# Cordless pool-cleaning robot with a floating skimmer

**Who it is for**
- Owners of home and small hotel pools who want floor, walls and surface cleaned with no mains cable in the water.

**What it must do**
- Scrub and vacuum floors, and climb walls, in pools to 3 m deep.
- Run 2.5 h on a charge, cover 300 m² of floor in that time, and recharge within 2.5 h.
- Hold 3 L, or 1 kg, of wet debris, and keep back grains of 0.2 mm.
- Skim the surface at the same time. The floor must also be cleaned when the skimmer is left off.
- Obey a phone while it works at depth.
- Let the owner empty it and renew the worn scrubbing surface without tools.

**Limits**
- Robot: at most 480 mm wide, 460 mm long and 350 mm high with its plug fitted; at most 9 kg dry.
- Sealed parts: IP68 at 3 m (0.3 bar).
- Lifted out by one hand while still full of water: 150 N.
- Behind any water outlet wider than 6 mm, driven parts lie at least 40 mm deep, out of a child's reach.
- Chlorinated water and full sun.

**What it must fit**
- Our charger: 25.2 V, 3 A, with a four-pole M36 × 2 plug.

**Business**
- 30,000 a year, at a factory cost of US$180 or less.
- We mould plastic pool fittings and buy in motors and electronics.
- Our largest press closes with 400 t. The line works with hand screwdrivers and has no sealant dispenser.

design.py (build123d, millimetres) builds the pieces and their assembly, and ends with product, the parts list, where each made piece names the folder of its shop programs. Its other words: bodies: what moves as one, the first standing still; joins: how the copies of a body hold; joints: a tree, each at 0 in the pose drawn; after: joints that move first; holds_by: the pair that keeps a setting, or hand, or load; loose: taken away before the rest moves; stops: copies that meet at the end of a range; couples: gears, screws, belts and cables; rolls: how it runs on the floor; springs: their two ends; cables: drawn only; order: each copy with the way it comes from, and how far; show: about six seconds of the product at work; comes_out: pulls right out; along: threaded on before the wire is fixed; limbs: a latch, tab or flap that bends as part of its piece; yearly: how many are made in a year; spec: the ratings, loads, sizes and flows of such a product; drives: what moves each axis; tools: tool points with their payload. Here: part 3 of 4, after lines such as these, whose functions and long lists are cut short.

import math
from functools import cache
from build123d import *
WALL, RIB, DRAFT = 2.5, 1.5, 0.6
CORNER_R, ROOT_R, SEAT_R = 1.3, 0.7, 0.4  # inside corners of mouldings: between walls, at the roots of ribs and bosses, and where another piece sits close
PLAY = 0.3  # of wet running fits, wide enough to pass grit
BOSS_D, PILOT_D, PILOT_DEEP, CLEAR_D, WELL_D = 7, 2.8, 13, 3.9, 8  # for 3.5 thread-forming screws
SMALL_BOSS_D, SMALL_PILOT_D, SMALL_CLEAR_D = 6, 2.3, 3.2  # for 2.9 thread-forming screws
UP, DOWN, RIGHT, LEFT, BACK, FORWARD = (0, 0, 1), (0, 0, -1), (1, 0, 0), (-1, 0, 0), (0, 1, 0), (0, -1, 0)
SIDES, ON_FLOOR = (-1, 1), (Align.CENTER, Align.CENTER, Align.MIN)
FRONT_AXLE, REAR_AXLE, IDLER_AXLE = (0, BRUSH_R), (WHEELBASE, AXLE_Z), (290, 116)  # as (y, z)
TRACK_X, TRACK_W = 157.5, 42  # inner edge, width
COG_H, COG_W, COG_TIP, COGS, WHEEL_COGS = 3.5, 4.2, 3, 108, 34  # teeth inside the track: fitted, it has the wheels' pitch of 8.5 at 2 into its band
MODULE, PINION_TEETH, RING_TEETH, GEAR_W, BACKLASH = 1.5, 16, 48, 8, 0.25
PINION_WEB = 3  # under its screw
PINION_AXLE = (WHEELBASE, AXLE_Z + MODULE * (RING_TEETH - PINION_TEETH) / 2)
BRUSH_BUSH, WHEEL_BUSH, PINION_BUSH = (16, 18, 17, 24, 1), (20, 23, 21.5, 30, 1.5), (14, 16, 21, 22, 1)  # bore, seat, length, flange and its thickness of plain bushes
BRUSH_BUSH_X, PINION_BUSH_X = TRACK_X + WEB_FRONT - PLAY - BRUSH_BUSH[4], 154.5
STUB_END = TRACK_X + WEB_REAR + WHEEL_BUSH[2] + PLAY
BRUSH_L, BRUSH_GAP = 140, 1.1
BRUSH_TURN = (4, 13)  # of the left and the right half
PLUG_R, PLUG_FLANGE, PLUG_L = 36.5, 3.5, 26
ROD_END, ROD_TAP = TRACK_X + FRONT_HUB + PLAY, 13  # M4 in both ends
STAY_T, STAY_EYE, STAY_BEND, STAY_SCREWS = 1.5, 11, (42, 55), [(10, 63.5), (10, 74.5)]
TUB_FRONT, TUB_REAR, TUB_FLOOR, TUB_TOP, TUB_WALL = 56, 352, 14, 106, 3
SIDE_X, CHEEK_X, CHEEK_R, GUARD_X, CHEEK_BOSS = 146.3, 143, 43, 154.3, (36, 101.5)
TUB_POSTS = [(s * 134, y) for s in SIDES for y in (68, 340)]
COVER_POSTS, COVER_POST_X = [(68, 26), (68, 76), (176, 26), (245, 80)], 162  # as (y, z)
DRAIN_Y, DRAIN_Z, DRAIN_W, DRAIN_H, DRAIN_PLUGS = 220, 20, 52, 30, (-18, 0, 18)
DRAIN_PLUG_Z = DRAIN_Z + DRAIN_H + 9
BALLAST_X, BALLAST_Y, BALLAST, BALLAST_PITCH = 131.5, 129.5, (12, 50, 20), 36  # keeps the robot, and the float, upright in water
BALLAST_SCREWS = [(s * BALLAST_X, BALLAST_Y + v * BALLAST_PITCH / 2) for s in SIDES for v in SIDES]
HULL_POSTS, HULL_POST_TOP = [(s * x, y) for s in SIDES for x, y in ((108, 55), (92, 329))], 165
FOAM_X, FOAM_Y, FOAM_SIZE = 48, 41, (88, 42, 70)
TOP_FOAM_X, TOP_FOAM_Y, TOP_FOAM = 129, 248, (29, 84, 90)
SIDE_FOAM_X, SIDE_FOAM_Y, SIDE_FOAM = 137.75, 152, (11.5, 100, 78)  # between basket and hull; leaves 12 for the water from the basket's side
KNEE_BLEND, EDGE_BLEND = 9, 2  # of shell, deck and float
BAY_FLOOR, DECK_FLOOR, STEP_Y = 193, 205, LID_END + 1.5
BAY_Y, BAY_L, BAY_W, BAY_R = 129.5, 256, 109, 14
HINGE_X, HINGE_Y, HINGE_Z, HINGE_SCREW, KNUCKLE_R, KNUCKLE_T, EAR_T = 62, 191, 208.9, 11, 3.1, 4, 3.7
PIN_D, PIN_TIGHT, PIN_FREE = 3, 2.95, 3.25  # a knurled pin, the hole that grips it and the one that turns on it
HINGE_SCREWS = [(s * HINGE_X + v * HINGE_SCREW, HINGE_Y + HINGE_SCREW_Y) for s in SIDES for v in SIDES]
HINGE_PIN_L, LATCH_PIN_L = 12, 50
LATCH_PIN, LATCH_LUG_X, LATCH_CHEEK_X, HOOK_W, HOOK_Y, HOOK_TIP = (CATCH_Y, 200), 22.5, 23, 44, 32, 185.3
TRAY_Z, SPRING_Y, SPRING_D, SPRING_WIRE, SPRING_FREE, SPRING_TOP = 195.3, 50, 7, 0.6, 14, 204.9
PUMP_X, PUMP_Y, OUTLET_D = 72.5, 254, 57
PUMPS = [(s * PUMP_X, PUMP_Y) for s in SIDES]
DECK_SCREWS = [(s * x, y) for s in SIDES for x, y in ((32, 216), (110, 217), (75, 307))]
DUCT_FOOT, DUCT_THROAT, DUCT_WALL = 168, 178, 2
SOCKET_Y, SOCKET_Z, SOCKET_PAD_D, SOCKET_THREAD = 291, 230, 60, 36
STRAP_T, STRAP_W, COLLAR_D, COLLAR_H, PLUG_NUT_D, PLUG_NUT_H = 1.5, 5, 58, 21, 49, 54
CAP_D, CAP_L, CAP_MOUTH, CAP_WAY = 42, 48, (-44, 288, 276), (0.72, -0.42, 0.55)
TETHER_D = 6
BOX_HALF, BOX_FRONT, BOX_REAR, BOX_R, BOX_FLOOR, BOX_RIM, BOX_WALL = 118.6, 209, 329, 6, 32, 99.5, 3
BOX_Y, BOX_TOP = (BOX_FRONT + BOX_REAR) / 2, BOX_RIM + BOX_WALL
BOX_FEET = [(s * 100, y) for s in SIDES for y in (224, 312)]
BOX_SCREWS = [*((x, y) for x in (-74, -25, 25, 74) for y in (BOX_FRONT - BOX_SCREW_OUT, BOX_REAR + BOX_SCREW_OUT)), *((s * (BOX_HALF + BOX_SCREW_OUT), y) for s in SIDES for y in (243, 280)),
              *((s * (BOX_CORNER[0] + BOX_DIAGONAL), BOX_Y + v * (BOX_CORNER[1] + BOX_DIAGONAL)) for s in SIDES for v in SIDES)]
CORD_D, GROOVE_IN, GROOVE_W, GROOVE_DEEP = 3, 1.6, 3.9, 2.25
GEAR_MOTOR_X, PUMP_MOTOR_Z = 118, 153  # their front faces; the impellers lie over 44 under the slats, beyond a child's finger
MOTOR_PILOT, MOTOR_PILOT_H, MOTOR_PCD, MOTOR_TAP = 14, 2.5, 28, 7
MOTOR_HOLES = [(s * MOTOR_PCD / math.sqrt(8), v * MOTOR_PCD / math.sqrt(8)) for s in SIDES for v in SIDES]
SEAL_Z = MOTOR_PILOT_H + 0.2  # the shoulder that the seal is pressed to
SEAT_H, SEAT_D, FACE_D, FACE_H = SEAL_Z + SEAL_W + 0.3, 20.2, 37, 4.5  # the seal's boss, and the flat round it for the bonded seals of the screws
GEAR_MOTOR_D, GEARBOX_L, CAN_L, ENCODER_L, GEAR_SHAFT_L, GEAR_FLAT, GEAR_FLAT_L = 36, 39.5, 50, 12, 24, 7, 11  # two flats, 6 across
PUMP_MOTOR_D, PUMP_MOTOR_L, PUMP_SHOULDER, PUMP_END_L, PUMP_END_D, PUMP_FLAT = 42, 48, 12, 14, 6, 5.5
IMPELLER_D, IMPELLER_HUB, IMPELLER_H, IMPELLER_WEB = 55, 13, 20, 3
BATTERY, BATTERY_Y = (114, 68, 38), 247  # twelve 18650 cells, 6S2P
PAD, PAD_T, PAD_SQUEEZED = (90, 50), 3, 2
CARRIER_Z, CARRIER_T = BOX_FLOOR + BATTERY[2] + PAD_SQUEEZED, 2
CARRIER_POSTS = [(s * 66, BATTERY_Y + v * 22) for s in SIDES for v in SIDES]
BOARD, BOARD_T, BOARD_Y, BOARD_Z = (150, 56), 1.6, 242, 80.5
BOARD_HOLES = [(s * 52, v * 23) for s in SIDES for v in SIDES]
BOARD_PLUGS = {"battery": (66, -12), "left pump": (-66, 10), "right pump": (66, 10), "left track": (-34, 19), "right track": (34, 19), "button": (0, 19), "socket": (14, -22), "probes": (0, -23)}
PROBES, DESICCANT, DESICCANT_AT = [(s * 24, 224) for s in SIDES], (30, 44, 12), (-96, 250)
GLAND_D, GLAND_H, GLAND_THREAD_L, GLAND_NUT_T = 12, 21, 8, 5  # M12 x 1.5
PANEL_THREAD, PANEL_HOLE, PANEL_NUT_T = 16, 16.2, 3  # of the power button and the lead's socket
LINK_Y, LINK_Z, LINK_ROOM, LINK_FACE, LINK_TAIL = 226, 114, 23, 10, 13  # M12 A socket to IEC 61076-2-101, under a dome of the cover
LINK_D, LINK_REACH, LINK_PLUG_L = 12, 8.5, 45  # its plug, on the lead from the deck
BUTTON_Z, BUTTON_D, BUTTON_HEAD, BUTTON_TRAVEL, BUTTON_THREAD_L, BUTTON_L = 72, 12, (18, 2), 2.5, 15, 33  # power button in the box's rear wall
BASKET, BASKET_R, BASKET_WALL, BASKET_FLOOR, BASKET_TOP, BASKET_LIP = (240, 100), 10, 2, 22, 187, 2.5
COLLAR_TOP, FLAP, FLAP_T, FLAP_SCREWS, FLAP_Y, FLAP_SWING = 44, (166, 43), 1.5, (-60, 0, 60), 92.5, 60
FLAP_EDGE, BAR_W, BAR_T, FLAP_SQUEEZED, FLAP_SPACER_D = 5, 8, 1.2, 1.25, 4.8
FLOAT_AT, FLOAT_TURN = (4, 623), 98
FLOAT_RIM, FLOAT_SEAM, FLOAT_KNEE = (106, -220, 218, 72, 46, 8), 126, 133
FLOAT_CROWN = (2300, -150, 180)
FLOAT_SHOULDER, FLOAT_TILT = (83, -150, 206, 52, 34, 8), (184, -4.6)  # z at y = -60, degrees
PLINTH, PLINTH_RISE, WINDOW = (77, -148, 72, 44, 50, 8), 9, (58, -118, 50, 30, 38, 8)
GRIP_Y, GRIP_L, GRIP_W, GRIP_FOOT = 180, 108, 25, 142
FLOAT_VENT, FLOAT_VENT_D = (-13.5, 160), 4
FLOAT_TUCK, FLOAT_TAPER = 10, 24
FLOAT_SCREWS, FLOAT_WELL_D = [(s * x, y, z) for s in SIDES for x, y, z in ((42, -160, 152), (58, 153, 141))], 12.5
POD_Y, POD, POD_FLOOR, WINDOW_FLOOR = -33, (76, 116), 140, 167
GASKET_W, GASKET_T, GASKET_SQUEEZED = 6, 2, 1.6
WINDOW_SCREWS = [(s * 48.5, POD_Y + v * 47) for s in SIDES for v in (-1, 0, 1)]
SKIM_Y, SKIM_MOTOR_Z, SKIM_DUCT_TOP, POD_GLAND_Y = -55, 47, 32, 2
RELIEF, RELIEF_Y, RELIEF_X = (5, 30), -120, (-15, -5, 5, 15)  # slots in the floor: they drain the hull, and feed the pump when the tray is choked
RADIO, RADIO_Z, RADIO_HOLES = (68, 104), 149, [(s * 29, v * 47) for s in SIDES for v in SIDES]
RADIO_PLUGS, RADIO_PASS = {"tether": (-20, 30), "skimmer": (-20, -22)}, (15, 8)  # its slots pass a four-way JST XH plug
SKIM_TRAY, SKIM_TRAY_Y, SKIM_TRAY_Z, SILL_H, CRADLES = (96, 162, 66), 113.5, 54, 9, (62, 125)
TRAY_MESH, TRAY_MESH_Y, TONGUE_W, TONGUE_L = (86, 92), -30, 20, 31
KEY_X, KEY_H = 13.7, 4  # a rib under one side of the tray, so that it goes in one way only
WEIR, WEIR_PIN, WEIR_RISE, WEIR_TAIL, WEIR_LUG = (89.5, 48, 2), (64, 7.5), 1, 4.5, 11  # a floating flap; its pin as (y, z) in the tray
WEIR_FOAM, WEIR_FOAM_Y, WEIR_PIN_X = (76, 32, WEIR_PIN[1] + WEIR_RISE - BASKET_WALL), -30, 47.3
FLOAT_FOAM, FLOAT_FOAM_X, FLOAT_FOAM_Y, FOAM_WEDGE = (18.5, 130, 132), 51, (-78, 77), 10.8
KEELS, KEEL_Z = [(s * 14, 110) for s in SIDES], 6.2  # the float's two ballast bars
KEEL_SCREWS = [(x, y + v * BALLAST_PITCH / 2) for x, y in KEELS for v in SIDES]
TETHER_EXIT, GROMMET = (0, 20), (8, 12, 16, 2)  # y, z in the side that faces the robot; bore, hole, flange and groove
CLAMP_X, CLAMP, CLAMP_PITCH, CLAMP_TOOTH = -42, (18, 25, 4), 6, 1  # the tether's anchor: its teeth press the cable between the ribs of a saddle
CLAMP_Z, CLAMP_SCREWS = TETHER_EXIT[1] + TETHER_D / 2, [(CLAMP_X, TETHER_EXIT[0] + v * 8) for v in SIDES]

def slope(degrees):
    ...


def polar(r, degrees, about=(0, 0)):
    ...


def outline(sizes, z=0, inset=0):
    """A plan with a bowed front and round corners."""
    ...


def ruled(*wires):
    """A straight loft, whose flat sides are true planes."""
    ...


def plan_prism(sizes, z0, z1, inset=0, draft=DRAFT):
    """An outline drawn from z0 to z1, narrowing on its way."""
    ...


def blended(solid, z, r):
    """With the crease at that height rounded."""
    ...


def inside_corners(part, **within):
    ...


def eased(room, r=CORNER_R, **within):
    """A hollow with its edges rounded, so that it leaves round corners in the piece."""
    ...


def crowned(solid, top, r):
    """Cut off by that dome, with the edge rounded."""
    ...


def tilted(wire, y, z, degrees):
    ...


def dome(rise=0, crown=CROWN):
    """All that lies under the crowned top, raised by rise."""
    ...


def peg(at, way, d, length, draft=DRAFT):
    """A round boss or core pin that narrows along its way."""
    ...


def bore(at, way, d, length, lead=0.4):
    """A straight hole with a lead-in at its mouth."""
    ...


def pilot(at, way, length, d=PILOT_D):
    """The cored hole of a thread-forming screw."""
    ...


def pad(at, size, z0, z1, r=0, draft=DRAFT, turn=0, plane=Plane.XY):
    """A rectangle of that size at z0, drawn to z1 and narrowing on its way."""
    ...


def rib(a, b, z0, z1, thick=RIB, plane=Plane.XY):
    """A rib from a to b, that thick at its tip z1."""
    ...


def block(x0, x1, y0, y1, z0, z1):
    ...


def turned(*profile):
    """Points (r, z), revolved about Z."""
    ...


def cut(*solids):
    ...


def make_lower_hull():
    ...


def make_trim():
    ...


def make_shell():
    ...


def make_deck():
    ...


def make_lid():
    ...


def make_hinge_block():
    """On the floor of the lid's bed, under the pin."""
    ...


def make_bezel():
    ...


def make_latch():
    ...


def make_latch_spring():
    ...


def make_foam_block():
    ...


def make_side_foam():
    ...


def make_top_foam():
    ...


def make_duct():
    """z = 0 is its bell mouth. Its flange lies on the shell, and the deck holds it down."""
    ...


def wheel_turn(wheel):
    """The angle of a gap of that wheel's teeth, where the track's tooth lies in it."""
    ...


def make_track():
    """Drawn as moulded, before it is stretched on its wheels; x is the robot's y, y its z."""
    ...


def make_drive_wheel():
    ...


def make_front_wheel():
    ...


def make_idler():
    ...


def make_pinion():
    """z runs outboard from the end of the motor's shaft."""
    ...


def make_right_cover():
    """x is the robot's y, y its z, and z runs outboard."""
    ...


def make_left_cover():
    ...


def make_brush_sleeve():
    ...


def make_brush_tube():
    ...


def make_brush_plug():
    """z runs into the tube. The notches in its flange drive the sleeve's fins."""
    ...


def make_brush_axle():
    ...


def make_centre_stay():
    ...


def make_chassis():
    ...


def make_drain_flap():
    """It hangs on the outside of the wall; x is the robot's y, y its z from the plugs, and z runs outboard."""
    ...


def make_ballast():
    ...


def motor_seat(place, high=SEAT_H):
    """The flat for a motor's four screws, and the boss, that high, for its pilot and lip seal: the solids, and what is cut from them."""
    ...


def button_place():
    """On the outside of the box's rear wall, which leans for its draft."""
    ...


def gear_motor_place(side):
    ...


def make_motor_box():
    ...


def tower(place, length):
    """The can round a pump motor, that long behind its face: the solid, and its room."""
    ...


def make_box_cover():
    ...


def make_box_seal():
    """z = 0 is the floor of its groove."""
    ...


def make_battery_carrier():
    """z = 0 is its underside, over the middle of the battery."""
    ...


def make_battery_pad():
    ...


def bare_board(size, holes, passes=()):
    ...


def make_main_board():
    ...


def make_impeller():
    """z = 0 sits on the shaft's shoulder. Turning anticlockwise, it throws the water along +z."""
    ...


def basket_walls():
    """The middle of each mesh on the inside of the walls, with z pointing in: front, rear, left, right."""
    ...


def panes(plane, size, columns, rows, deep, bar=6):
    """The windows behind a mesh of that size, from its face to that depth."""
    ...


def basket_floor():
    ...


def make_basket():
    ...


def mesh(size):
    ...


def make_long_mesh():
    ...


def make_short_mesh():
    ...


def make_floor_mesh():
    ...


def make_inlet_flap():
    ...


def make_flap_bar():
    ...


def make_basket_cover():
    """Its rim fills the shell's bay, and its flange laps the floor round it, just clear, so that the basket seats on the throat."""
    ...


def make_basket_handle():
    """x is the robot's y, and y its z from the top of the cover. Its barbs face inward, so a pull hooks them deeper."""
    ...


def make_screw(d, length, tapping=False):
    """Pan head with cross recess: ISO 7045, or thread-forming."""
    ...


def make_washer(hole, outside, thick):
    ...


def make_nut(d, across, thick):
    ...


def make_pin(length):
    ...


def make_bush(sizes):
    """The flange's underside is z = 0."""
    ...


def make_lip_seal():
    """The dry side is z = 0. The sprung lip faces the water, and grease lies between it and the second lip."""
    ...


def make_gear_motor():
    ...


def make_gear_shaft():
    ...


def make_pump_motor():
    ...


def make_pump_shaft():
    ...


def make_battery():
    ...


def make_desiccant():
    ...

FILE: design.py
def make_grommet():
    """z = 0 is the wall's outer face."""
    way, hole, flange, groove = GROMMET[0] / 2, GROMMET[1] / 2, GROMMET[2] / 2, GROMMET[3]
    with BuildPart() as grommet:
        add(turned((way, 2), (flange, 2), (flange, 0), (hole, 0), (hole, -groove), (flange, -groove), (flange, -groove - 2), (way, -groove - 2)))
        fillet(grommet.edges().group_by(Axis.Z)[0] + grommet.edges().group_by(Axis.Z)[-1], 0.8)
    return grommet.part


def make_gland():
    """z = 0 is the wall's outer face."""
    way, r = TETHER_D / 2 + 0.1, GLAND_D / 2
    with BuildPart() as gland:
        add(turned((way, -GLAND_THREAD_L), (r - 0.7, -GLAND_THREAD_L), (r, 0.7 - GLAND_THREAD_L), (r, 0), (7.5, 0), (7.5, 1), (6.2, 1), (6.2, 13), (7.2, 13), (7.2, 15), (6.4, 18.5), (4.7, GLAND_H), (way, GLAND_H)))
        add([Pos(0, 0, z) * make_nut(GLAND_D, 15, h) for z, h in ((1, 4), (6, 7))])
    return gland.part


def make_link_socket():
    """Rear mount: z = 0 is the wall's inner face, where a rubber ring in its flange seals."""
    r = PANEL_THREAD / 2
    with BuildPart() as socket:
        add(turned((0, -LINK_TAIL), (3.5, -LINK_TAIL), (3.5, -9), (r, -9), (r, -3), (10, -3), (10, 0), (r, 0), (r, LINK_FACE - 0.4), (r - 0.4, LINK_FACE), (LINK_D / 2, LINK_FACE), (LINK_D / 2, 1),
                   (4.2, 1), (4.2, LINK_FACE - 0.5), (0, LINK_FACE - 0.5)))
    return socket.part


def make_link_plug():
    """z = 0 is the front of its threaded ring."""
    r = LINK_D / 2
    with BuildPart() as plug:
        add(turned((4.35, 0), (r - 0.4, 0), (r, 0.4), (r, LINK_REACH), (7.5, LINK_REACH), (7.5, 17), (6.5, 17), (6.5, 33), (4.2, LINK_PLUG_L), (0, LINK_PLUG_L), (0, LINK_REACH + 0.5), (4.35, LINK_REACH + 0.5)))
    return plug.part


def make_button_body():
    """z = 0 is the wall's outer face, where a rubber ring under its head seals."""
    r, head, high, well = PANEL_THREAD / 2, BUTTON_HEAD[0] / 2, BUTTON_HEAD[1], BUTTON_D / 2 + 0.1
    with BuildPart() as body:
        add(turned((0, 7 - BUTTON_L), (r - 1, 7 - BUTTON_L), (r - 1, -BUTTON_THREAD_L), (r, -BUTTON_THREAD_L), (r, 0), (head, 0), (head, high - 0.8), (head - 0.8, high), (well, high),
                   (well, high - 2.5 - BUTTON_TRAVEL), (0, high - 2.5 - BUTTON_TRAVEL)))
        with Locations((0, 0, -BUTTON_L)), GridLocations(3, 0, 4, 1):
            Box(0.5, 2.8, 7, align=ON_FLOOR)  # tabs of the contact and the lamp
    return body.part


def make_button():
    with BuildPart() as button:
        with Locations((0, 0, BUTTON_HEAD[1] - 2.5)):
            Cylinder(BUTTON_D / 2, 2.8, align=ON_FLOOR)
        fillet(button.edges().sort_by(Axis.Z)[-1], 0.25)
    return button.part


# ---------------------------------------------------------------- tether connector, M36 x 2, four poles
def flutes(count, r, z0, z1, d, deep):
    """Finger grooves round a nut."""
    groove = Face(Wire([Edge.make_line((0, 0, z0), (0, 0, z1)), Edge.make_three_point_arc((0, 0, z1), (d * 0.354, 0, z1 - d * 0.146), (d / 2, 0, z1 - d / 2)),
                        Edge.make_line((d / 2, 0, z1 - d / 2), (d / 2, 0, z0 + d / 2)), Edge.make_three_point_arc((d / 2, 0, z0 + d / 2), (d * 0.354, 0, z0 + d * 0.146), (0, 0, z0))]))
    tool = Solid.revolve(groove, 360, Axis.Z)
    return [Rot(0, 0, (k + 0.5) * 360 / count) * Pos(r + d / 2 - deep, 0, 0) * tool for k in range(count)]

def make_socket():
    """z = 0 is the top of the deck's pad."""
    r, top = SOCKET_THREAD / 2, STRAP_T + COLLAR_H + 14
    with BuildPart() as socket:
        add(turned((0, -34), (4, -34), (6, -24), (12, -20), (12, -WALL - 3), (22, -WALL - 3), (22, -WALL), (r, -WALL), (r, top - 1), (r - 1, top), (12.6, top), (12.1, top - 0.5), (12.1, top - 16), (0, top - 16)))
        cut(block(-30, 30, r - 1.5, 30, -WALL, top))
        with Locations((0, 0, top - 16)), PolarLocations(5.5, 4, 45):
            Cylinder(1, 8, align=(Align.CENTER, Align.CENTER, Align.MIN))  # pins
    return socket.part


def make_socket_nut():
    r = COLLAR_D / 2
    with BuildPart() as nut:
        add(turned((SOCKET_THREAD / 2, 0), (r, 0), (r, 2), (r - 1.4, COLLAR_H - 2), (r - 3, COLLAR_H), (SOCKET_THREAD / 2, COLLAR_H)))
        cut(*flutes(12, r - 0.8, 4, COLLAR_H - 2, 8, 0.9))
    return nut.part


def make_plug():
    """z = 0 is the top of the socket."""
    top = PLUG_NUT_H - 13.5
    with BuildPart() as plug:
        add(turned((0, -16), (11.5, -16), (12, -15.5), (12, 0), (16.8, 0), (16.8, 4), (11, 4), (11, top - 4), (6, top - 4), (6, top + 2), (4.4, top + 7), (0, top + 7)))
        with Locations((0, 0, -16)), PolarLocations(5.5, 4, 45):
            Cylinder(1, 8.5, align=(Align.CENTER, Align.CENTER, Align.MIN), mode=Mode.SUBTRACT)
    return plug.part


def make_plug_nut():
    r = PLUG_NUT_D / 2
    with BuildPart() as nut:
        with BuildSketch(Plane.XZ):
            with BuildLine():
                Polyline((r - 0.6, PLUG_NUT_H - 16), (r, 3), (r - 1.5, 0), (SOCKET_THREAD / 2, 0), (SOCKET_THREAD / 2, 17.5), (11.2, 17.5), (11.2, PLUG_NUT_H - 3.8), (6.2, PLUG_NUT_H - 3.8), (6.2, PLUG_NUT_H), (10, PLUG_NUT_H))
                RadiusArc((10, PLUG_NUT_H), (r - 0.6, PLUG_NUT_H - 16), 16)
            make_face()
        revolve(axis=Axis.Z)
        cut(*flutes(14, r - 0.3, 6, PLUG_NUT_H - 11, 6, 1.5))
        cut(*(Rot(0, 0, k * 360 / 14) * Pos(17.5, 0, PLUG_NUT_H - 2.2) * Rot(0, -55, 0) * Solid.make_cylinder(1.6, 14, Plane((0, 0, -7))) for k in range(14)))
    return nut.part


def cap_body():
    """z = 0 is its mouth."""
    r = CAP_D / 2
    with BuildPart() as cap:
        add(turned((0, -CAP_L), (r - 4, -CAP_L), (r - 1.5, -CAP_L + 2.5), (r, 0), (SOCKET_THREAD / 2 + 1, 0), (SOCKET_THREAD / 2, -1), (SOCKET_THREAD / 2, -18), (r - 4.5, -20), (r - 4.5, 3 - CAP_L), (0, 3 - CAP_L)))
        add(peg((0, 0, 2 - CAP_L), UP, 10, CAP_L - 16, 2))
        cut(*flutes(12, r - 0.9, 3 - CAP_L, -14, 5, 1))
    return cap.part


def make_socket_cap():
    """z = 0 is the top of the deck's pad. Its strap springs up in front of the nut and over to the cap's rim."""
    way = Vector(CAP_WAY).normalized()
    down = (Vector(0.3, -0.4, -1) - way * Vector(0.3, -0.4, -1).dot(way)).normalized()
    end = Vector(CAP_MOUTH) - Vector(0, SOCKET_Y, SOCKET_Z) + down * (CAP_D / 2 - 1.2) - way * 1.5
    front = -COLLAR_D / 2 - 1.5
    with BuildPart() as strap:
        with BuildSketch():
            Circle(COLLAR_D / 2 - 4)
            Circle(SOCKET_THREAD / 2 + 0.2, mode=Mode.SUBTRACT)
            with Locations((0, (front - STRAP_T / 2 - 22) / 2)):
                Rectangle(STRAP_W, -front + STRAP_T / 2 - 22)
        extrude(amount=STRAP_T)
        with BuildLine() as path:
            Spline((0, front, STRAP_T), (-0.5, front - 2, 24), (-6, front - 3, 42), (-19, front - 1, 49), end, tangents=(UP, -way))
        with BuildSketch(Plane((0, front, STRAP_T))):
            Rectangle(STRAP_W, STRAP_T)
        sweep(path=path.wire())
        add(Plane(Vector(CAP_MOUTH) - Vector(0, SOCKET_Y, SOCKET_Z), z_dir=CAP_WAY) * cap_body())
    return strap.part


# ---------------------------------------------------------------- float
def float_top_body(t=0):
    """The float's top as a solid, t inside its skin."""
    with BuildPart() as body:
        knee, shoulder = FLOAT_KNEE - t / 3, (FLOAT_SHOULDER[0], FLOAT_SHOULDER[1] + t * 0.9, *FLOAT_SHOULDER[2:])
        sides = ruled(outline(FLOAT_RIM, FLOAT_SEAM - t, t), outline(FLOAT_RIM, knee, t + 0.15), tilted(outline(shoulder, 0, t * 1.2), -60, *FLOAT_TILT))
        add(crowned(blended(sides, knee, KNEE_BLEND - t), dome(-t, FLOAT_CROWN), 0 if t else 3 * EDGE_BLEND))
        add(crowned(ruled(outline(PLINTH, 160 - t, t * 1.2 - 3), outline(PLINTH, 196 - t, t * 1.2 + 15)), dome(PLINTH_RISE - t, FLOAT_CROWN), 0 if t else EDGE_BLEND))
        cut(plan_prism(WINDOW, WINDOW_FLOOR - t, 200, -0.4 - t, -DRAFT))
    return body.part


def skimmer_place():
    return Plane((0, SKIM_Y, SKIM_MOTOR_Z), x_dir=RIGHT, z_dir=DOWN).location


def pod_prism(out, z0, z1, draft=DRAFT):
    return pad((0, POD_Y), (POD[0] + 2 * out, POD[1] + 2 * out), z0, z1, 6 + out, draft)


def make_float_top():
    can, can_room = tower(skimmer_place(), POD_FLOOR - SKIM_MOTOR_Z)
    seat, seat_holes = motor_seat(skimmer_place())
    standoffs = [(x, POD_Y + y) for x, y in RADIO_HOLES]
    with BuildPart() as top:
        add(float_top_body())
        fillet(inside_corners(top.part, z=WINDOW_FLOOR), SEAT_R)
        fillet(inside_corners(top.part), CORNER_R)
        cut(eased(float_top_body(WALL), z=(FLOAT_KNEE, 200)))
        add(pad((0, GRIP_Y), (GRIP_L + 2 * WALL, GRIP_W + 2 * WALL), GRIP_FOOT, 165, 11, -4) & dome(-1, FLOAT_CROWN))
        fillet(inside_corners(top.part), CORNER_R)
        cut(pad((0, GRIP_Y), (GRIP_L, GRIP_W), GRIP_FOOT - 1, 165, 9, -4))
        wall = GRIP_Y - GRIP_W / 2 - 1.1
        add([rib((s * 38, wall), (s * 48.4, wall), GRIP_FOOT + 1, SKIM_TRAY_Z + SKIM_TRAY[2] + PLAY, 1.3) for s in SIDES])  # hold the tray down
        add([pod_prism(WALL, WINDOW_FLOOR - 1, POD_FLOOR - WALL), can, *seat])  # the dry pod, from here on
        fillet(inside_corners(top.part, y=(POD_Y - POD[1], POD_Y + POD[1]), z=(POD_FLOOR - WALL, WINDOW_FLOOR)), CORNER_R)
        cut(eased(pod_prism(0, WINDOW_FLOOR, POD_FLOOR), z=POD_FLOOR), can_room, *seat_holes, peg((0, POD_GLAND_Y, POD_FLOOR), DOWN, GLAND_D + 0.2, WALL, 0))
        add([peg((*at, RADIO_Z), DOWN, SMALL_BOSS_D, RADIO_Z - POD_FLOOR + 1, -DRAFT) for at in standoffs])
        skin = float_top_body(1)
        add([peg(at, UP, BOSS_D, 40, -DRAFT) & skin for at in FLOAT_SCREWS])
        add([rib((s * 87, y + v), (s * 106, y + v), 180, WALL + FLOAT_FOAM[2], 1.1) & skin for s in SIDES for y in FLOAT_FOAM_Y for v in (-40, 40)])  # hold the foam down
        cut(*(pilot((*at, RADIO_Z), DOWN, 9, SMALL_PILOT_D) for at in standoffs), *(pilot(at, UP, depth) for at, depth in zip(FLOAT_SCREWS, (24, 15) * 2)))
        cut(*(peg((*at, WINDOW_FLOOR), DOWN, SMALL_CLEAR_D, WALL, 0) for at in WINDOW_SCREWS))
        cut(peg((*FLOAT_VENT, GRIP_FOOT + 10), UP, FLOAT_VENT_D, 20, 0))
    return top.part


def make_float_window():
    skin, middle = dome(PLINTH_RISE - 0.5, FLOAT_CROWN), GASKET_W / 2 + 0.5
    with BuildPart() as window:
        add(plan_prism(WINDOW, WINDOW_FLOOR, 200) & dome(PLINTH_RISE + 0.8, FLOAT_CROWN))
        fillet(window.faces().filter_by(GeomType.SPHERE)[0].edges(), 1)
        cut(plan_prism(WINDOW, WINDOW_FLOOR, 200, 2) & dome(PLINTH_RISE - 1.8, FLOAT_CROWN))
        foot = WINDOW_FLOOR + GASKET_SQUEEZED
        add((pod_prism(middle + 1, foot, 195, -DRAFT) - pod_prism(middle - 1, foot, 195)) & skin)  # bears on the gasket
        fillet(inside_corners(window.part), CORNER_R)
        add([peg((*at, WINDOW_FLOOR), UP, SMALL_BOSS_D - 0.4, 28, -DRAFT) & skin for at in WINDOW_SCREWS])
        cut(*(pilot((*at, WINDOW_FLOOR), UP, depth, SMALL_PILOT_D + 0.15) for at, depth in zip(WINDOW_SCREWS, (18.5, 16.5, 13.5) * 2)))
    return window.part


def make_window_gasket():
    with BuildPart() as gasket:
        with BuildSketch():
            RectangleRounded(POD[0] + 2 * GASKET_W + 1, POD[1] + 2 * GASKET_W + 1, 6.5 + GASKET_W)
            RectangleRounded(POD[0] + 1, POD[1] + 1, 6.5, mode=Mode.SUBTRACT)
        extrude(amount=GASKET_T)
    return gasket.part


def make_radio_board():
    return bare_board(RADIO, RADIO_HOLES, [(0, POD_GLAND_Y - POD_Y), (0, SKIM_Y - POD_Y)])


def float_hull_body(t=0):
    foot = FLOAT_TUCK + FLOAT_TAPER * (1 - t / FLOAT_SEAM)
    return ruled(outline(FLOAT_RIM, t, foot + t), outline(FLOAT_RIM, FLOAT_SEAM, FLOAT_TUCK + t))


def grommet_place():
    """On the hull's leaning side, where a spot face leaves the wall as thick as the grommet's groove."""
    x, way = FLOAT_RIM[0] - FLOAT_TUCK - FLOAT_TAPER * (1 - TETHER_EXIT[1] / FLOAT_SEAM), Vector(-FLOAT_SEAM, 0, -FLOAT_TAPER).normalized()
    return Plane((WALL - x + GROMMET[3] / way.X, *TETHER_EXIT), z_dir=way).location


def float_openings(long):
    """The skimmer's mouth with the notch for the tray's key, and the way out for the tether."""
    mouth = pad((0, SKIM_TRAY_Z + SKIM_TRAY[2] / 2 + 1), (SKIM_TRAY[0] + 0.8, SKIM_TRAY[2] + 2), -186, -186 - long, 1, 0, plane=Plane.XZ)
    notch = pad((KEY_X, SKIM_TRAY_Z), (RIB + 2, 2 * KEY_H + 1), -186, -186 - long, 1, 0, plane=Plane.XZ)
    hole, spot_face = (peg((-66, *TETHER_EXIT), LEFT, d, long, 0) for d in (GROMMET[1], GROMMET[2] + 2))
    return mouth + notch, hole + (spot_face & grommet_place() * peg((0, 0, 0), UP, 100, 200, 0))


def tether_saddle():
    """Two screw bosses, and three ribs between them that the cable lies on."""
    y, bed = TETHER_EXIT[0], TETHER_EXIT[1] - TETHER_D / 2
    ribs = [rib((CLAMP_X + k * CLAMP_PITCH, y - 8), (CLAMP_X + k * CLAMP_PITCH, y + 8), 1, bed) for k in (-1, 0, 1)]
    braces = [rib((x - 16, y), (x + CLAMP_PITCH + 1, y), 1, bed) for x, y in CLAMP_SCREWS]
    return [*ribs, *braces, *(peg((*at, CLAMP_Z), DOWN, BOSS_D, CLAMP_Z - 1, -DRAFT) for at in CLAMP_SCREWS)]


def make_float_hull():
    wells = [(x, y, z - WALL) for x, y, z in FLOAT_SCREWS]
    with BuildPart() as hull:
        add([float_hull_body(), plan_prism(FLOAT_RIM, FLOAT_SEAM, FLOAT_SEAM - WALL, 1.5, 20)])
        add(plan_prism(FLOAT_RIM, FLOAT_SEAM, FLOAT_SEAM + 3, WALL + 0.5, 5) - plan_prism(FLOAT_RIM, FLOAT_SEAM + 4, FLOAT_SEAM - 1, WALL + 2.2, 2))  # tongue, from here on
        fillet(inside_corners(hull.part, z=FLOAT_SEAM - WALL), CORNER_R)
        fillet(inside_corners(hull.part, z=FLOAT_SEAM), SEAT_R)
        cut(eased(float_hull_body(WALL), z=WALL), *float_openings(40))
        add([peg((x, y, z + WALL + 1.5), DOWN, FLOAT_WELL_D + 4, z + WALL + 0.5, -DRAFT) for x, y, z in wells])
        add(peg((0, SKIM_Y, SKIM_DUCT_TOP), DOWN, OUTLET_D + 2 * DUCT_WALL + 1, SKIM_DUCT_TOP - 1, -DRAFT))
        add([peg((*at, KEEL_Z), DOWN, 13.5, KEEL_Z - 1, -DRAFT) for at in KEEL_SCREWS])
        fillet(inside_corners(hull.part, x=(0, OUTLET_D / 2 + 5), z=WALL), CORNER_R)
        cut(*(peg((*at, 0), UP, 9, KEEL_Z - WALL, 2) for at in KEEL_SCREWS), *(peg((*at, 0), UP, 4.5, KEEL_Z, 0) for at in KEEL_SCREWS))
        guide = FLOAT_FOAM_X - 0.9
        add([rib((s * 32, y), (s * guide, y), 1, SKIM_TRAY_Z) for s in SIDES for y in CRADLES] + [rib((s * (guide - 1.3), y - 5), (s * (guide - 1.3), y + 5), 1, SKIM_TRAY_Z + 12, 1.4) for s in SIDES for y in CRADLES])
        stop = SKIM_TRAY_Y - SKIM_TRAY[1] / 2 - 0.7
        add([rib((s * 32, stop), (s * guide, stop), 1, SKIM_TRAY_Z + 12) for s in SIDES])  # the tray stops on these
        add(tether_saddle())
        fillet(inside_corners(hull.part, z=WALL), ROOT_R)
        cut(*(pilot((*at, CLAMP_Z), DOWN, CLAMP_Z - 4) for at in CLAMP_SCREWS), *(pad((x, RELIEF_Y), RELIEF, WALL, 0, 2, 0) for x in RELIEF_X))
        cut(*(peg(at, DOWN, FLOAT_WELL_D, at[2], -DRAFT) for at in wells), *(peg(at, UP, CLEAR_D, WALL, 0) for at in wells), *(bore((x, y, z + 1.5), DOWN, BOSS_D + 0.4, 1.5) for x, y, z in FLOAT_SCREWS))
        cut(Pos(0, SKIM_Y) * turned((0, WALL), (OUTLET_D / 2 - 0.5, WALL), (OUTLET_D / 2 + 0.1, SKIM_DUCT_TOP - 2), (OUTLET_D / 2 + 1.2, SKIM_DUCT_TOP), (0, SKIM_DUCT_TOP)))
        cut(*(pad((x, SKIM_Y), (5.5, 2 * math.sqrt((OUTLET_D / 2 - 1.5) ** 2 - (abs(x) + 1.5) ** 2)), WALL, 0, 2.5, 0) for x in range(-20, 21, 8)))  # grille
    return hull.part


def make_tether_clamp():
    """z = 0 bears on the saddle's bosses, and the cable runs along x."""
    with BuildPart() as clamp:
        add(pad((0, 0), CLAMP[:2], 0, CLAMP[2], 3, 1))
        add([pad((s * CLAMP_PITCH / 2, 0), (2.4, TETHER_D + 2), 0, -CLAMP_TOOTH, draft=35) for s in SIDES])
        with Locations(*((0, y - TETHER_EXIT[0], CLAMP[2]) for _, y in CLAMP_SCREWS)):
            Hole(CLEAR_D / 2)
    return clamp.part


def behind_tray(inset=0):
    """All that lies behind the tray's open end, which leans as the hull does."""
    return Plane((0, SKIM_TRAY[1] / 2 - inset, 0), x_dir=RIGHT, z_dir=(0, FLOAT_SEAM, -FLOAT_TAPER)) * block(-100, 100, -100, 100, 0, 100)


def tray_prism(inset, foot):
    """The tray's outline from its rim down to that height; it runs on past the open end."""
    wide, long, high = SKIM_TRAY
    return pad((0, 20), (wide - 2 * inset, long + 40 - 2 * inset), high, foot, 5 - inset)


def make_skimmer_tray():
    """z = 0 is its underside; the water comes in at +y."""
    wide, long, high = SKIM_TRAY
    pin_y, pin_z = WEIR_PIN
    with BuildPart() as tray:
        add(tray_prism(0, 0) - behind_tray())
        cut(tray_prism(BASKET_WALL, BASKET_WALL) - (behind_tray(BASKET_WALL) & block(-wide, wide, 0, long, 0, SILL_H)))
        cut(*panes(Plane((0, TRAY_MESH_Y, BASKET_WALL)), TRAY_MESH, 3, 1, BASKET_WALL))
        add(rib((KEY_X, 1 - long / 2), (KEY_X, long / 2 - 1), 1, -KEY_H))
        add([rib((s * 14, pin_y + WEIR_RISE - RIB / 2), (s * 32, pin_y + WEIR_RISE - RIB / 2), 1, pin_z - WEIR_TAIL + 2) for s in SIDES])  # the upright weir's tail stops on these
        cut(peg((-wide, *WEIR_PIN), RIGHT, PIN_FREE, 2 * wide, 0))
        cut(*(pad((s * (TONGUE_W + 1.2) / 2, long / 2), (1.2, 2 * TONGUE_L), -1, SILL_H + 1, draft=-DRAFT) for s in SIDES))  # a tongue, which is lifted to draw the tray out
        with BuildSketch(Plane.YZ):  # its barb, behind the mouth's sill
            Polygon((long / 2 - 10, 0.5), (long / 2 - 4.4, -1.5), (long / 2 - 3.4, -1.5), (long / 2 - 3.3, 0.5), align=None)
        extrude(amount=TONGUE_W / 2 - 1, both=True)
    return tray.part


def make_weir():
    """It lies as in air, with its pins along x. Afloat, its edge follows the water, so that only the surface is drawn in; at rest it stands up and keeps the catch."""
    wide, long, thick = WEIR
    top, r = WEIR_RISE + thick, WEIR_RISE + thick - 0.1
    with BuildPart() as weir:
        add(pad((0, (WEIR_TAIL - long) / 2), (wide, long + WEIR_TAIL), top, WEIR_RISE, 1))
        with BuildSketch(*(Plane.YZ.offset(s * (wide - WEIR_LUG - 0.1) / 2) for s in SIDES)):
            Circle(r)
            Polygon((-r, 0), (r, 0), (r + 0.1, top), (-r - 0.1, top), align=None)
        extrude(amount=WEIR_LUG / 2, both=True)
        cut(*(bore((s * wide / 2, 0, 0), (-s, 0, 0), PIN_TIGHT, wide / 2 - WEIR_PIN_X + HINGE_PIN_L, 0.3) for s in SIDES))
    return weir.part


def make_weir_foam():
    with BuildPart() as foam:
        with BuildSketch():
            RectangleRounded(*WEIR_FOAM[:2], 3)
        extrude(amount=WEIR_FOAM[2])
    return foam.part


def make_tray_mesh():
    return mesh(TRAY_MESH)


def make_float_foam():
    """Its upright side is x = 0; the other follows the hull."""
    thick, long, high = FLOAT_FOAM
    with BuildPart() as foam:
        with BuildSketch(Plane.XZ):
            Polygon((0, 0), (thick, 0), (thick + high * slope(FOAM_WEDGE), high), (0, high), align=None)
        extrude(amount=long / 2, both=True)
    return foam.part


# ---------------------------------------------------------------- places
def on_side(side, x, at, turn=0):
    """On an axle at (y, z), with z running outboard."""
    return Plane((side * x, *at), x_dir=(0, *polar(1, turn)), z_dir=(side, 0, 0)).location


def driven(at, way):
    """A screw that bears at that point and is driven that way."""
    return Plane(at, z_dir=-Vector(way)).location


def brush_turn(side):
    """The nearest turn at which the front wheel's teeth lie in the track's."""
    tooth = 360 / WHEEL_COGS
    return wheel_turn(0) + tooth * round((BRUSH_TURN[side > 0] - wheel_turn(0)) / tooth)


def pinion_turn():
    return 90 + (wheel_turn(1) - 90) * RING_TEETH / PINION_TEETH


FLOAT = Location((*FLOAT_AT, 0), FLOAT_TURN)
PUMP_PLACES = [*(Pos(*at, PUMP_MOTOR_Z) for at in PUMPS), FLOAT * skimmer_place()]
MOTOR_PLACES = [*(gear_motor_place(s) for s in SIDES), *PUMP_PLACES]
GLAND_PLACE, LINK_PLACE = FLOAT * driven((0, POD_GLAND_Y, POD_FLOOR - WALL), UP), Pos(0, LINK_Y, LINK_Z)
FLOOR_Z, PLUG_Z = TUB_FLOOR + TUB_WALL, SOCKET_Z + STRAP_T + COLLAR_H + 14
SHAFT_END_X, LIP_WASHER_T, LOCK_WASHER_T, DISC_T, AXLE_WASHER_T = GEAR_MOTOR_X + GEAR_SHAFT_L, 1, 0.9, 1.5, 1.2
BALLAST_PLACES = [*(Pos(s * BALLAST_X, BALLAST_Y, FLOOR_Z) for s in SIDES), *(FLOAT * Pos(*at, KEEL_Z) for at in KEELS)]
BALLAST_SCREW_PLACES = [*(driven((*at, TUB_FLOOR), UP) for at in BALLAST_SCREWS), *(FLOAT * driven((*at, KEEL_Z - WALL), UP) for at in KEEL_SCREWS)]

if __name__ == "__main__":
    screw, small_screw, wheel_screw = make_screw(3.5, 13, True), make_screw(2.9, 9.5, True), make_screw(4.8, 38, True)
    m3_screw, m4_screw, short_pin = make_screw(3, 10), make_screw(4, 12), make_pin(HINGE_PIN_L)
    sealing_washer, lock_washer, disc, axle_washer = make_washer(3.6, 7.5, LIP_WASHER_T), make_washer(4.1, 7.6, LOCK_WASHER_T), make_washer(5.3, 25, DISC_T), make_washer(4.3, 16, AXLE_WASHER_T)
    track, drive_wheel, front_wheel, idler, pinion = make_track(), make_drive_wheel(), make_front_wheel(), make_idler(), make_pinion()
    sleeve, tube, plug, drain_flap, ballast, foam = make_brush_sleeve(), make_brush_tube(), make_brush_plug(), make_drain_flap(), make_ballast(), make_foam_block()
    gear_motor, gear_shaft, pump_motor, pump_shaft, lip_seal = make_gear_motor(), make_gear_shaft(), make_pump_motor(), make_pump_shaft(), make_lip_seal()
    impeller, duct, hinge_block, long_mesh, short_mesh, float_foam = make_impeller(), make_duct(), make_hinge_block(), make_long_mesh(), make_short_mesh(), make_float_foam()
    brushes = [on_side(s, BRUSH_GAP, FRONT_AXLE, brush_turn(s)) for s in SIDES]
    pinions = [on_side(s, SHAFT_END_X, PINION_AXLE, pinion_turn()) for s in SIDES]
    tray = FLOAT * Pos(0, SKIM_TRAY_Y, SKIM_TRAY_Z)
    assembly = Compound(children=[
        Pos() * make_chassis(),  # Chassis-1
        Pos() * make_lower_hull(),  # Hull-1
        Pos() * make_trim(),  # Trim-1
        Pos() * make_shell(),  # Shell-1
        Pos() * make_deck(),  # Deck-1
        *[Pos(*at, DUCT_FOOT) * duct for at in PUMPS],  # Duct
        *[Pos(s * FOAM_X, FOAM_Y, TUB_TOP + WALL) * foam for s in SIDES],  # Foam block
        *[Pos(s * TOP_FOAM_X, TOP_FOAM_Y, DECK_FLOOR - WALL - TOP_FOAM[2]) * make_top_foam() for s in SIDES],  # Top foam
        *[Pos(s * SIDE_FOAM_X, SIDE_FOAM_Y, BAY_FLOOR - WALL - SIDE_FOAM[2]) * make_side_foam() for s in SIDES],  # Side foam
        *[place * ballast for place in BALLAST_PLACES],  # Ballast bar
        *[on_side(s, SIDE_X, (DRAIN_Y, DRAIN_PLUG_Z), 90 - 90 * s) * drain_flap for s in SIDES],  # Drain flap
        *[place * m4_screw for place in BALLAST_SCREW_PLACES],  # Ballast screw
        *[Pos(*at, TUB_TOP + WALL) * screw for at in TUB_POSTS],  # Hull screw
        *[Pos(*at, HULL_POST_TOP + WALL) * screw for at in HULL_POSTS],  # Shell screw
        *[driven((*at, DECK_FLOOR - WALL), UP) * screw for at in DECK_SCREWS],  # Deck screw
        Pos() * make_lid(),  # Lid-1
        Pos() * make_bezel(),  # Bezel-1
        Pos() * make_latch(),  # Latch-1
        Pos(0, SPRING_Y, TRAY_Z) * make_latch_spring(),  # Latch spring-1
        on_side(1, -LATCH_PIN_L / 2, LATCH_PIN) * make_pin(LATCH_PIN_L),  # Latch pin-1
        *[Pos(s * HINGE_X, HINGE_Y, BAY_FLOOR) * hinge_block for s in SIDES],  # Hinge block
        *[on_side(s, HINGE_X - HINGE_PIN_L / 2, (HINGE_Y, HINGE_Z)) * short_pin for s in SIDES],  # Hinge pin
        *[Pos(*at, BAY_FLOOR + WALL) * small_screw for at in HINGE_SCREWS],  # Hinge screw
        *[Plane.YZ.offset(x).location * track for x in (-TRACK_X - TRACK_W, TRACK_X)],  # Track
        *[on_side(s, TRACK_X, REAR_AXLE, wheel_turn(1)) * drive_wheel for s in SIDES],  # Drive wheel
        *[on_side(s, STUB_END - PLAY - WHEEL_BUSH[4], REAR_AXLE) * make_bush(WHEEL_BUSH) for s in SIDES],  # Wheel bush
        *[on_side(s, STUB_END, REAR_AXLE) * disc for s in SIDES],  # Wheel disc
        *[on_side(s, STUB_END + DISC_T, REAR_AXLE) * wheel_screw for s in SIDES],  # Wheel screw
        *[place * pinion for place in pinions],  # Pinion
        *[on_side(s, PINION_BUSH_X, PINION_AXLE) * make_bush(PINION_BUSH) for s in SIDES],  # Pinion bush
        *[place * Pos(0, 0, PINION_WEB) * lock_washer for place in pinions],  # Lock washer
        *[place * Pos(0, 0, PINION_WEB + LOCK_WASHER_T) * m4_screw for place in pinions],  # Pinion screw
        *[on_side(s, TRACK_X, IDLER_AXLE) * idler for s in SIDES],  # Idler
        *[on_side(s, TRACK_X, FRONT_AXLE, brush_turn(s)) * front_wheel for s in SIDES],  # Front wheel
        *[on_side(s, BRUSH_BUSH_X, FRONT_AXLE) * make_bush(BRUSH_BUSH) for s in SIDES],  # Brush bush
        *[place * sleeve for place in brushes],  # Brush sleeve
        *[place * Pos(0, 0, PLUG_FLANGE) * tube for place in brushes],  # Brush tube
        *[place * end * plug for place in brushes for end in (Pos(), Pos(0, 0, BRUSH_L) * Rot(180, 0, 0))],  # Brush plug
        on_side(1, 0, FRONT_AXLE) * make_brush_axle(),  # Brush axle-1
        *[on_side(s, ROD_END, FRONT_AXLE) * axle_washer for s in SIDES],  # Axle washer
        *[on_side(s, ROD_END + AXLE_WASHER_T, FRONT_AXLE) * m4_screw for s in SIDES],  # Axle screw
        Pos() * make_centre_stay(),  # Centre stay-1
        *[driven((*at, TUB_FLOOR - STAY_T), UP) * small_screw for at in STAY_SCREWS],  # Stay screw
        Plane.YZ.location * make_left_cover(),  # Left cover-1
        Plane.YZ.location * make_right_cover(),  # Right cover-1
        *[on_side(s, COVER_POST_X + WALL, at) * screw for s in SIDES for at in COVER_POSTS],  # Cover screw
        Pos() * make_motor_box(),  # Motor box-1
        Pos(0, BOX_Y, BOX_RIM - GROOVE_DEEP) * make_box_seal(),  # Box seal-1
        Pos() * make_box_cover(),  # Box cover-1
        *[Pos(*at, BOX_TOP) * screw for at in BOX_SCREWS],  # Box screw
        *[driven((*at, TUB_FLOOR), UP) * screw for at in BOX_FEET],  # Foot screw
        *[gear_motor_place(s) * gear_motor for s in SIDES],  # Gear motor
        *[place * Pos(0, 0, -GEAR_SHAFT_L) * gear_shaft for place in pinions],  # Gear shaft
        *[place * pump_motor for place in PUMP_PLACES],  # Pump motor
        *[place * pump_shaft for place in PUMP_PLACES],  # Pump shaft
        *[place * Pos(0, 0, SEAL_Z) * lip_seal for place in MOTOR_PLACES],  # Lip seal
        *[place * Pos(*at, FACE_H) * sealing_washer for place in MOTOR_PLACES for at in MOTOR_HOLES],  # Sealing washer
        *[place * Pos(*at, FACE_H + LIP_WASHER_T) * m3_screw for place in MOTOR_PLACES for at in MOTOR_HOLES],  # Motor screw
        *[place * Pos(0, 0, PUMP_SHOULDER) * impeller for place in PUMP_PLACES],  # Impeller
        *[place * Pos(0, 0, PUMP_SHOULDER + PUMP_END_L + IMPELLER_WEB) * m3_screw for place in PUMP_PLACES],  # Impeller screw
        Pos(0, BATTERY_Y, BOX_FLOOR) * make_battery(),  # Battery-1
        Pos(0, BATTERY_Y, CARRIER_Z - PAD_T) * make_battery_pad(),  # Battery pad-1
        Pos(0, BATTERY_Y, CARRIER_Z) * make_battery_carrier(),  # Battery carrier-1
        *[Pos(*at, CARRIER_Z + CARRIER_T) * screw for at in CARRIER_POSTS],  # Carrier screw

        Pos(0, BOARD_Y, BOARD_Z) * make_main_board(),  # Main board-1
        *[Pos(x, BOARD_Y + y, BOARD_Z + BOARD_T) * small_screw for x, y in BOARD_HOLES],  # Board screw
        Pos(*DESICCANT_AT, BOX_FLOOR) * make_desiccant(),  # Desiccant-1
        *[Pos(*at, BOX_TOP) * sealing_washer for at in PROBES],  # Probe washer
        *[Pos(*at, BOX_TOP + LIP_WASHER_T) * m3_screw for at in PROBES],  # Water probe
        *[driven((*at, BOX_RIM), UP) * make_nut(3, 5.5, 2.4) for at in PROBES],  # Probe nut
        LINK_PLACE * make_link_socket(),  # Lead socket-1
        LINK_PLACE * Pos(0, 0, BOX_WALL) * make_nut(PANEL_THREAD, 19, PANEL_NUT_T),  # Lead nut-1
        LINK_PLACE * Pos(0, 0, LINK_FACE - LINK_REACH) * make_link_plug(),  # Lead plug-1
        button_place() * make_button_body(),  # Switch-1
        button_place() * make_button(),  # Power button-1
        button_place() * Pos(0, 0, -BOX_WALL - PANEL_NUT_T) * make_nut(PANEL_THREAD, 18, PANEL_NUT_T),  # Switch nut-1
        Pos() * make_basket(),  # Basket-1
        *[wall.location * long_mesh for wall in basket_walls()[:2]],  # Long mesh
        *[wall.location * short_mesh for wall in basket_walls()[2:]],  # Short mesh
        basket_floor().location * make_floor_mesh(),  # Floor mesh-1
        Pos(0, FLAP_Y, COLLAR_TOP) * make_inlet_flap(),  # Inlet flap-1
        Pos(0, FLAP_Y, COLLAR_TOP + FLAP_SQUEEZED) * make_flap_bar(),  # Flap bar-1
        *[Pos(x, FLAP_Y, COLLAR_TOP + FLAP_SQUEEZED + BAR_T) * small_screw for x in FLAP_SCREWS],  # Flap screw
        Pos() * make_basket_cover(),  # Basket cover-1
        on_side(1, 0, (BAY_Y, BASKET_TOP + BASKET_WALL)) * make_basket_handle(),  # Basket handle-1
        Pos(0, SOCKET_Y, SOCKET_Z) * make_socket(),  # Socket-1
        Pos(0, SOCKET_Y, SOCKET_Z) * make_socket_cap(),  # Socket cap-1
        Pos(0, SOCKET_Y, SOCKET_Z + STRAP_T) * make_socket_nut(),  # Socket nut-1
        Pos(0, SOCKET_Y, PLUG_Z) * make_plug(),  # Plug-1
        Pos(0, SOCKET_Y, PLUG_Z - 13.5) * make_plug_nut(),  # Plug nut-1
        FLOAT * make_float_hull(),  # Float hull-1
        FLOAT * make_float_top(),  # Float top-1
        *[FLOAT * driven((x, y, z - WALL), UP) * screw for x, y, z in FLOAT_SCREWS],  # Float screw
        *[FLOAT * Pos(s * FLOAT_FOAM_X, y, WALL) * Rot(0, 0, 90 - 90 * s) * float_foam for s in SIDES for y in FLOAT_FOAM_Y],  # Float foam
        FLOAT * make_float_window(),  # Float window-1
        FLOAT * Pos(0, POD_Y, WINDOW_FLOOR) * make_window_gasket(),  # Window gasket-1
        *[FLOAT * driven((*at, WINDOW_FLOOR - WALL), UP) * small_screw for at in WINDOW_SCREWS],  # Window screw
        FLOAT * Pos(0, POD_Y, RADIO_Z) * make_radio_board(),  # Radio board-1
        *[FLOAT * Pos(x, POD_Y + y, RADIO_Z + BOARD_T) * small_screw for x, y in RADIO_HOLES],  # Radio screw
        GLAND_PLACE * make_gland(),  # Gland-1
        GLAND_PLACE * Pos(0, 0, -WALL - GLAND_NUT_T) * make_nut(GLAND_D, 18, GLAND_NUT_T),  # Gland nut-1
        FLOAT * grommet_place() * make_grommet(),  # Grommet-1
        FLOAT * Pos(CLAMP_X, TETHER_EXIT[0], CLAMP_Z) * make_tether_clamp(),  # Tether clamp-1
        *[FLOAT * Pos(*at, CLAMP_Z + CLAMP[2]) * screw for at in CLAMP_SCREWS],  # Clamp screw
        tray * make_skimmer_tray(),  # Skimmer tray-1
        tray * Pos(0, TRAY_MESH_Y, BASKET_WALL) * make_tray_mesh(),  # Tray mesh-1
        tray * Pos(0, *WEIR_PIN) * make_weir(),  # Weir-1
        tray * Pos(0, WEIR_PIN[0] + WEIR_FOAM_Y, BASKET_WALL) * make_weir_foam(),  # Weir foam-1
        *[tray * on_side(s, WEIR_PIN_X - HINGE_PIN_L, WEIR_PIN) * short_pin for s in SIDES],  # Weir pin
    ])


# ---------------------------------------------------------------- product
def copies(name, first, last=None):
    """Copies 1 to first of a piece, or first to last."""
    return [f"{name}-{k}" for k in (range(first, last + 1) if last else range(1, first + 1))]


def made(name, material, finish, **more):
    return {name: {"folder": name.lower().replace(" ", "_"), "material": material, "finish": finish, **more}}


def bought(names, part, finish="stainless steel", **more):
    return {name: {"bought": part, "finish": finish, **more} for name in names.split(", ")}


def thread(male, d, pitch, z0, z1, at=(0, 0)):
    return {"male": male, "d": d, "pitch": pitch, "from": [*at, z0], "to": [*at, z1]}


def put(names, way=None, travel=30, **more):
    return {"put": names if isinstance(names, list) else [names], **({"from": list(way), "travel": travel} if way else {}), **more}


def both_sides(name, travel=40, each=1):
    """The left and the right copies of a piece, each from its own side."""
    return [put(copies(name, k * each + 1, (k + 1) * each), way, travel) for k, way in enumerate((LEFT, RIGHT))]


def motor_fixing(k, way):
    return [put(copies(name, 4 * k - 3, 4 * k), way, 20) for name in ("Sealing washer", "Motor screw")]


def in_float(*point):
    return [round(v, 2) for v in (FLOAT * Pos(*point)).position]


def float_way(x, y, z):
    return [round(v, 4) for v in Vector(x, y, z).rotate(Axis.Z, FLOAT_TURN)]


def hinge(name, on, at, axis, **more):
    return {"name": name, "type": "hinge", "on": on, "moves": name, "at": list(at), "axis": list(axis), **more}


def cable(d, finish, body, *way):
    """way: points with their directions."""
    place = (lambda at, to: [body, in_float(*at), float_way(*to)]) if body == "float" else (lambda at, to: [body, list(at), list(to)])
    return {"d": d, "finish": finish, "through": [place(*point) for point in way]}


def lead(d, colours, body, *way):
    """Wires side by side. way: the middle one's points, each with its direction and the direction of the row."""
    shifts = [(d + 0.2) * (k - (len(colours) - 1) / 2) for k in range(len(colours))]
    return [cable(d, f"{colour} rubber", body, *(([round(v, 2) for v in Vector(at) + Vector(row) * shift], to) for at, to, row in way)) for colour, shift in zip(colours, shifts)]


def coil(about, r, start, quarters, z, drop):
    """Spare cable that falls anticlockwise from that angle, by drop in each quarter turn."""
    return [((*(round(v, 1) for v in polar(r, start + 90 * k, about)), round(z - k * drop, 1)), (*(round(v) for v in polar(1, start + 90 * k + 90)), 0)) for k in range(quarters + 1)]


def board_plug(name):
    x, y = BOARD_PLUGS[name]
    return x, BOARD_Y + y, BOARD_Z + BOARD_T


def radio_plug(name):
    x, y = RADIO_PLUGS[name]
    return x, POD_Y + y, RADIO_Z + BOARD_T


def tether():
    """3.7 m from the plug to the float; what is spare lies coiled on the floor between them. Behind its clamp, two slack turns let the float's top be lifted."""
    top, quarters, drop = PLUG_Z + PLUG_NUT_H - 6.5, 32, 1.6
    start = [((0, SOCKET_Y, top), UP), ((4, SOCKET_Y + 18, top + 16), (0.3, 1, -0.1)), ((20, SOCKET_Y + 44, top - 22), (0.4, 0.5, -1)), ((31, 378, 190), (0, 0.2, -1)), ((29, 395, 100), (0, 0.3, -1))]
    end = [((-104, TETHER_EXIT[0] - 9, 14), (1, 0.7, 0.4)), ((-80, *TETHER_EXIT), RIGHT), ((CLAMP_X + CLAMP[0] / 2, *TETHER_EXIT), RIGHT),
           *coil((0, POD_GLAND_Y), 20, -90, 7, TETHER_EXIT[1] + 16, -6.5), ((0, POD_GLAND_Y, POD_FLOOR - WALL - GLAND_H), UP), ((0, POD_GLAND_Y, POD_FLOOR + 4), UP)]
    spare = coil((-35, 447), 62, 0, quarters, TETHER_D / 2 + quarters * drop, drop)
    return {"d": TETHER_D, "finish": "#12a0ee rubber", "through": cable(0, "", "frame", *start, *spare)["through"] + cable(0, "", "float", *end)["through"]}


def socket_lead():
    """It hangs from the deck's socket, and is plugged into the motor box through the basket's bay."""
    top = LINK_Z + LINK_FACE - LINK_REACH + LINK_PLUG_L
    return cable(TETHER_D, "black rubber", "frame", ((0, SOCKET_Y, SOCKET_Z - 34), DOWN), ((0, SOCKET_Y, top), DOWN), ((0, SOCKET_Y - 18, top - 18), FORWARD), ((0, LINK_Y + 34, top), UP),
                 ((0, LINK_Y + 17, top + 22), FORWARD), ((0, LINK_Y, top), DOWN))


def socket_wires():
    """They hang in a loop beside the board, so that the box's cover can be lifted to unplug them."""
    way = [((0, LINK_Y, LINK_Z - LINK_TAIL), DOWN), ((-10, LINK_Y + 4, 95), LEFT), ((-80, LINK_Y + 4, 95), LEFT), ((-104, LINK_Y + 4, 72), DOWN), ((-93, LINK_Y + 4, 56), RIGHT), ((-82, LINK_Y + 2, 74), UP),
           ((-68, LINK_Y, 89), RIGHT), ((-4, LINK_Y, 89), RIGHT)]
    return lead(1.3, BUS_WIRES, "frame", *((at, to, BACK) for at, to in way), (board_plug("socket"), DOWN, BACK))


def button_wires():
    way = [((0, BOX_REAR + BOX_WALL - BUTTON_L, BUTTON_Z), FORWARD), ((0, 286, 83), UP), ((0, 273, 95), FORWARD), (board_plug("button"), DOWN)]
    return lead(1.2, BUTTON_WIRES, "frame", *((at, to, RIGHT) for at, to in way))


def pump_wires(side, hand):
    """Their spare length hangs in a loop beside the board."""
    out, y = (side, 0, 0), PUMP_Y + 10
    way = [((side * PUMP_X, PUMP_Y, PUMP_MOTOR_Z - PUMP_MOTOR_L - 1.5), DOWN), ((side * 88, y, 94), out), ((side * 110, y, 72), DOWN), ((side * 97, y, 52), (-side, 0, 0)), ((side * 84, y - 6, 72), UP),
           ((side * 75, board_plug(f"{hand} pump")[1], 91), (-side, 0, 0)), (board_plug(f"{hand} pump"), DOWN)]
    return lead(1.6, PHASE_WIRES, "frame", *((at, to, BACK) for at, to in way))


def track_wires(side, hand):
    way = [((side * (GEAR_MOTOR_X - GEARBOX_L - CAN_L - ENCODER_L / 2), PINION_AXLE[0] - 19, PINION_AXLE[1]), FORWARD), ((side * 27, 278, 85), UP), ((side * 32, 268, 94), FORWARD), (board_plug(f"{hand} track"), DOWN)]
    return lead(1.2, TRACK_WIRES, "frame", *((at, to, RIGHT) for at, to in way))


def probe_wire(side):
    (x, y), z = PROBES[side > 0], BOX_RIM - 2
    return cable(1, "yellow rubber", "frame", ((x + side * 2.8, y, z), (side, 0, 0)), ((side * 88, y - 2, z), (side, 0, 0)), ((side * 88, y - 9, z), (-side, 0, 0)), ((side * 10, y - 7, z), (-side, 0, 0)), (board_plug("probes"), DOWN))


WHITE, GREY, BLUE, BLACK, FROSTED = "#f2f0ee plastic", "#4a4f58 plastic", "#0a8fe6 plastic", "black plastic", "#c3c7cf frosted plastic"
RUBBER, STEEL = "#4d525c rubber", "stainless steel 316"
GEAR_MOTOR = "planetary gear motor 36 mm, 24 V 24 W, 110 rpm, 1.5 N m, encoder, hard-chromed stainless shaft with two flats, tapped M4"
PUMP_MOTOR = "brushless motor 42 mm, 24 V 18 W, 2800 rpm, 0.06 N m, two ball bearings, hard-chromed stainless shaft"
LINK = "circular connector M12 A, 4 pins, panel, rear mount, 4 A, IP68, stainless"
SWITCH = "panel push button 16 mm, latching, flush, 3 A, lit 24 V, IP68"
CONNECTOR = "circular connector set M36, 4 poles, 10 A, IP68: panel socket, nut, cap on a strap, cable plug"
GLAND = "nylon dome gland with locknut and seal for 6 mm cable, thread M12 x 1.5, IP68"
KNURLED_PIN = "knurled pin for plastics 3 x {}, straight knurl at one end, stainless A4"
HAUL = 150  # newtons: the robot as it leaves the pool, still full of water
HANG = 22  # degrees between the robot's length and the plumb line, as it hangs nose down from the bar
MOTOR_THREADS = [thread(False, 3, 0.5, 0, -MOTOR_TAP, at) for at in MOTOR_HOLES]
HANDS = list(zip((1, 2), SIDES, ("left", "right")))
PHASE_WIRES, BUS_WIRES, TRACK_WIRES = ("yellow", "green", "blue"), ("green", "white", "black", "red"), ("yellow", "green", "black", "blue", "white", "red")
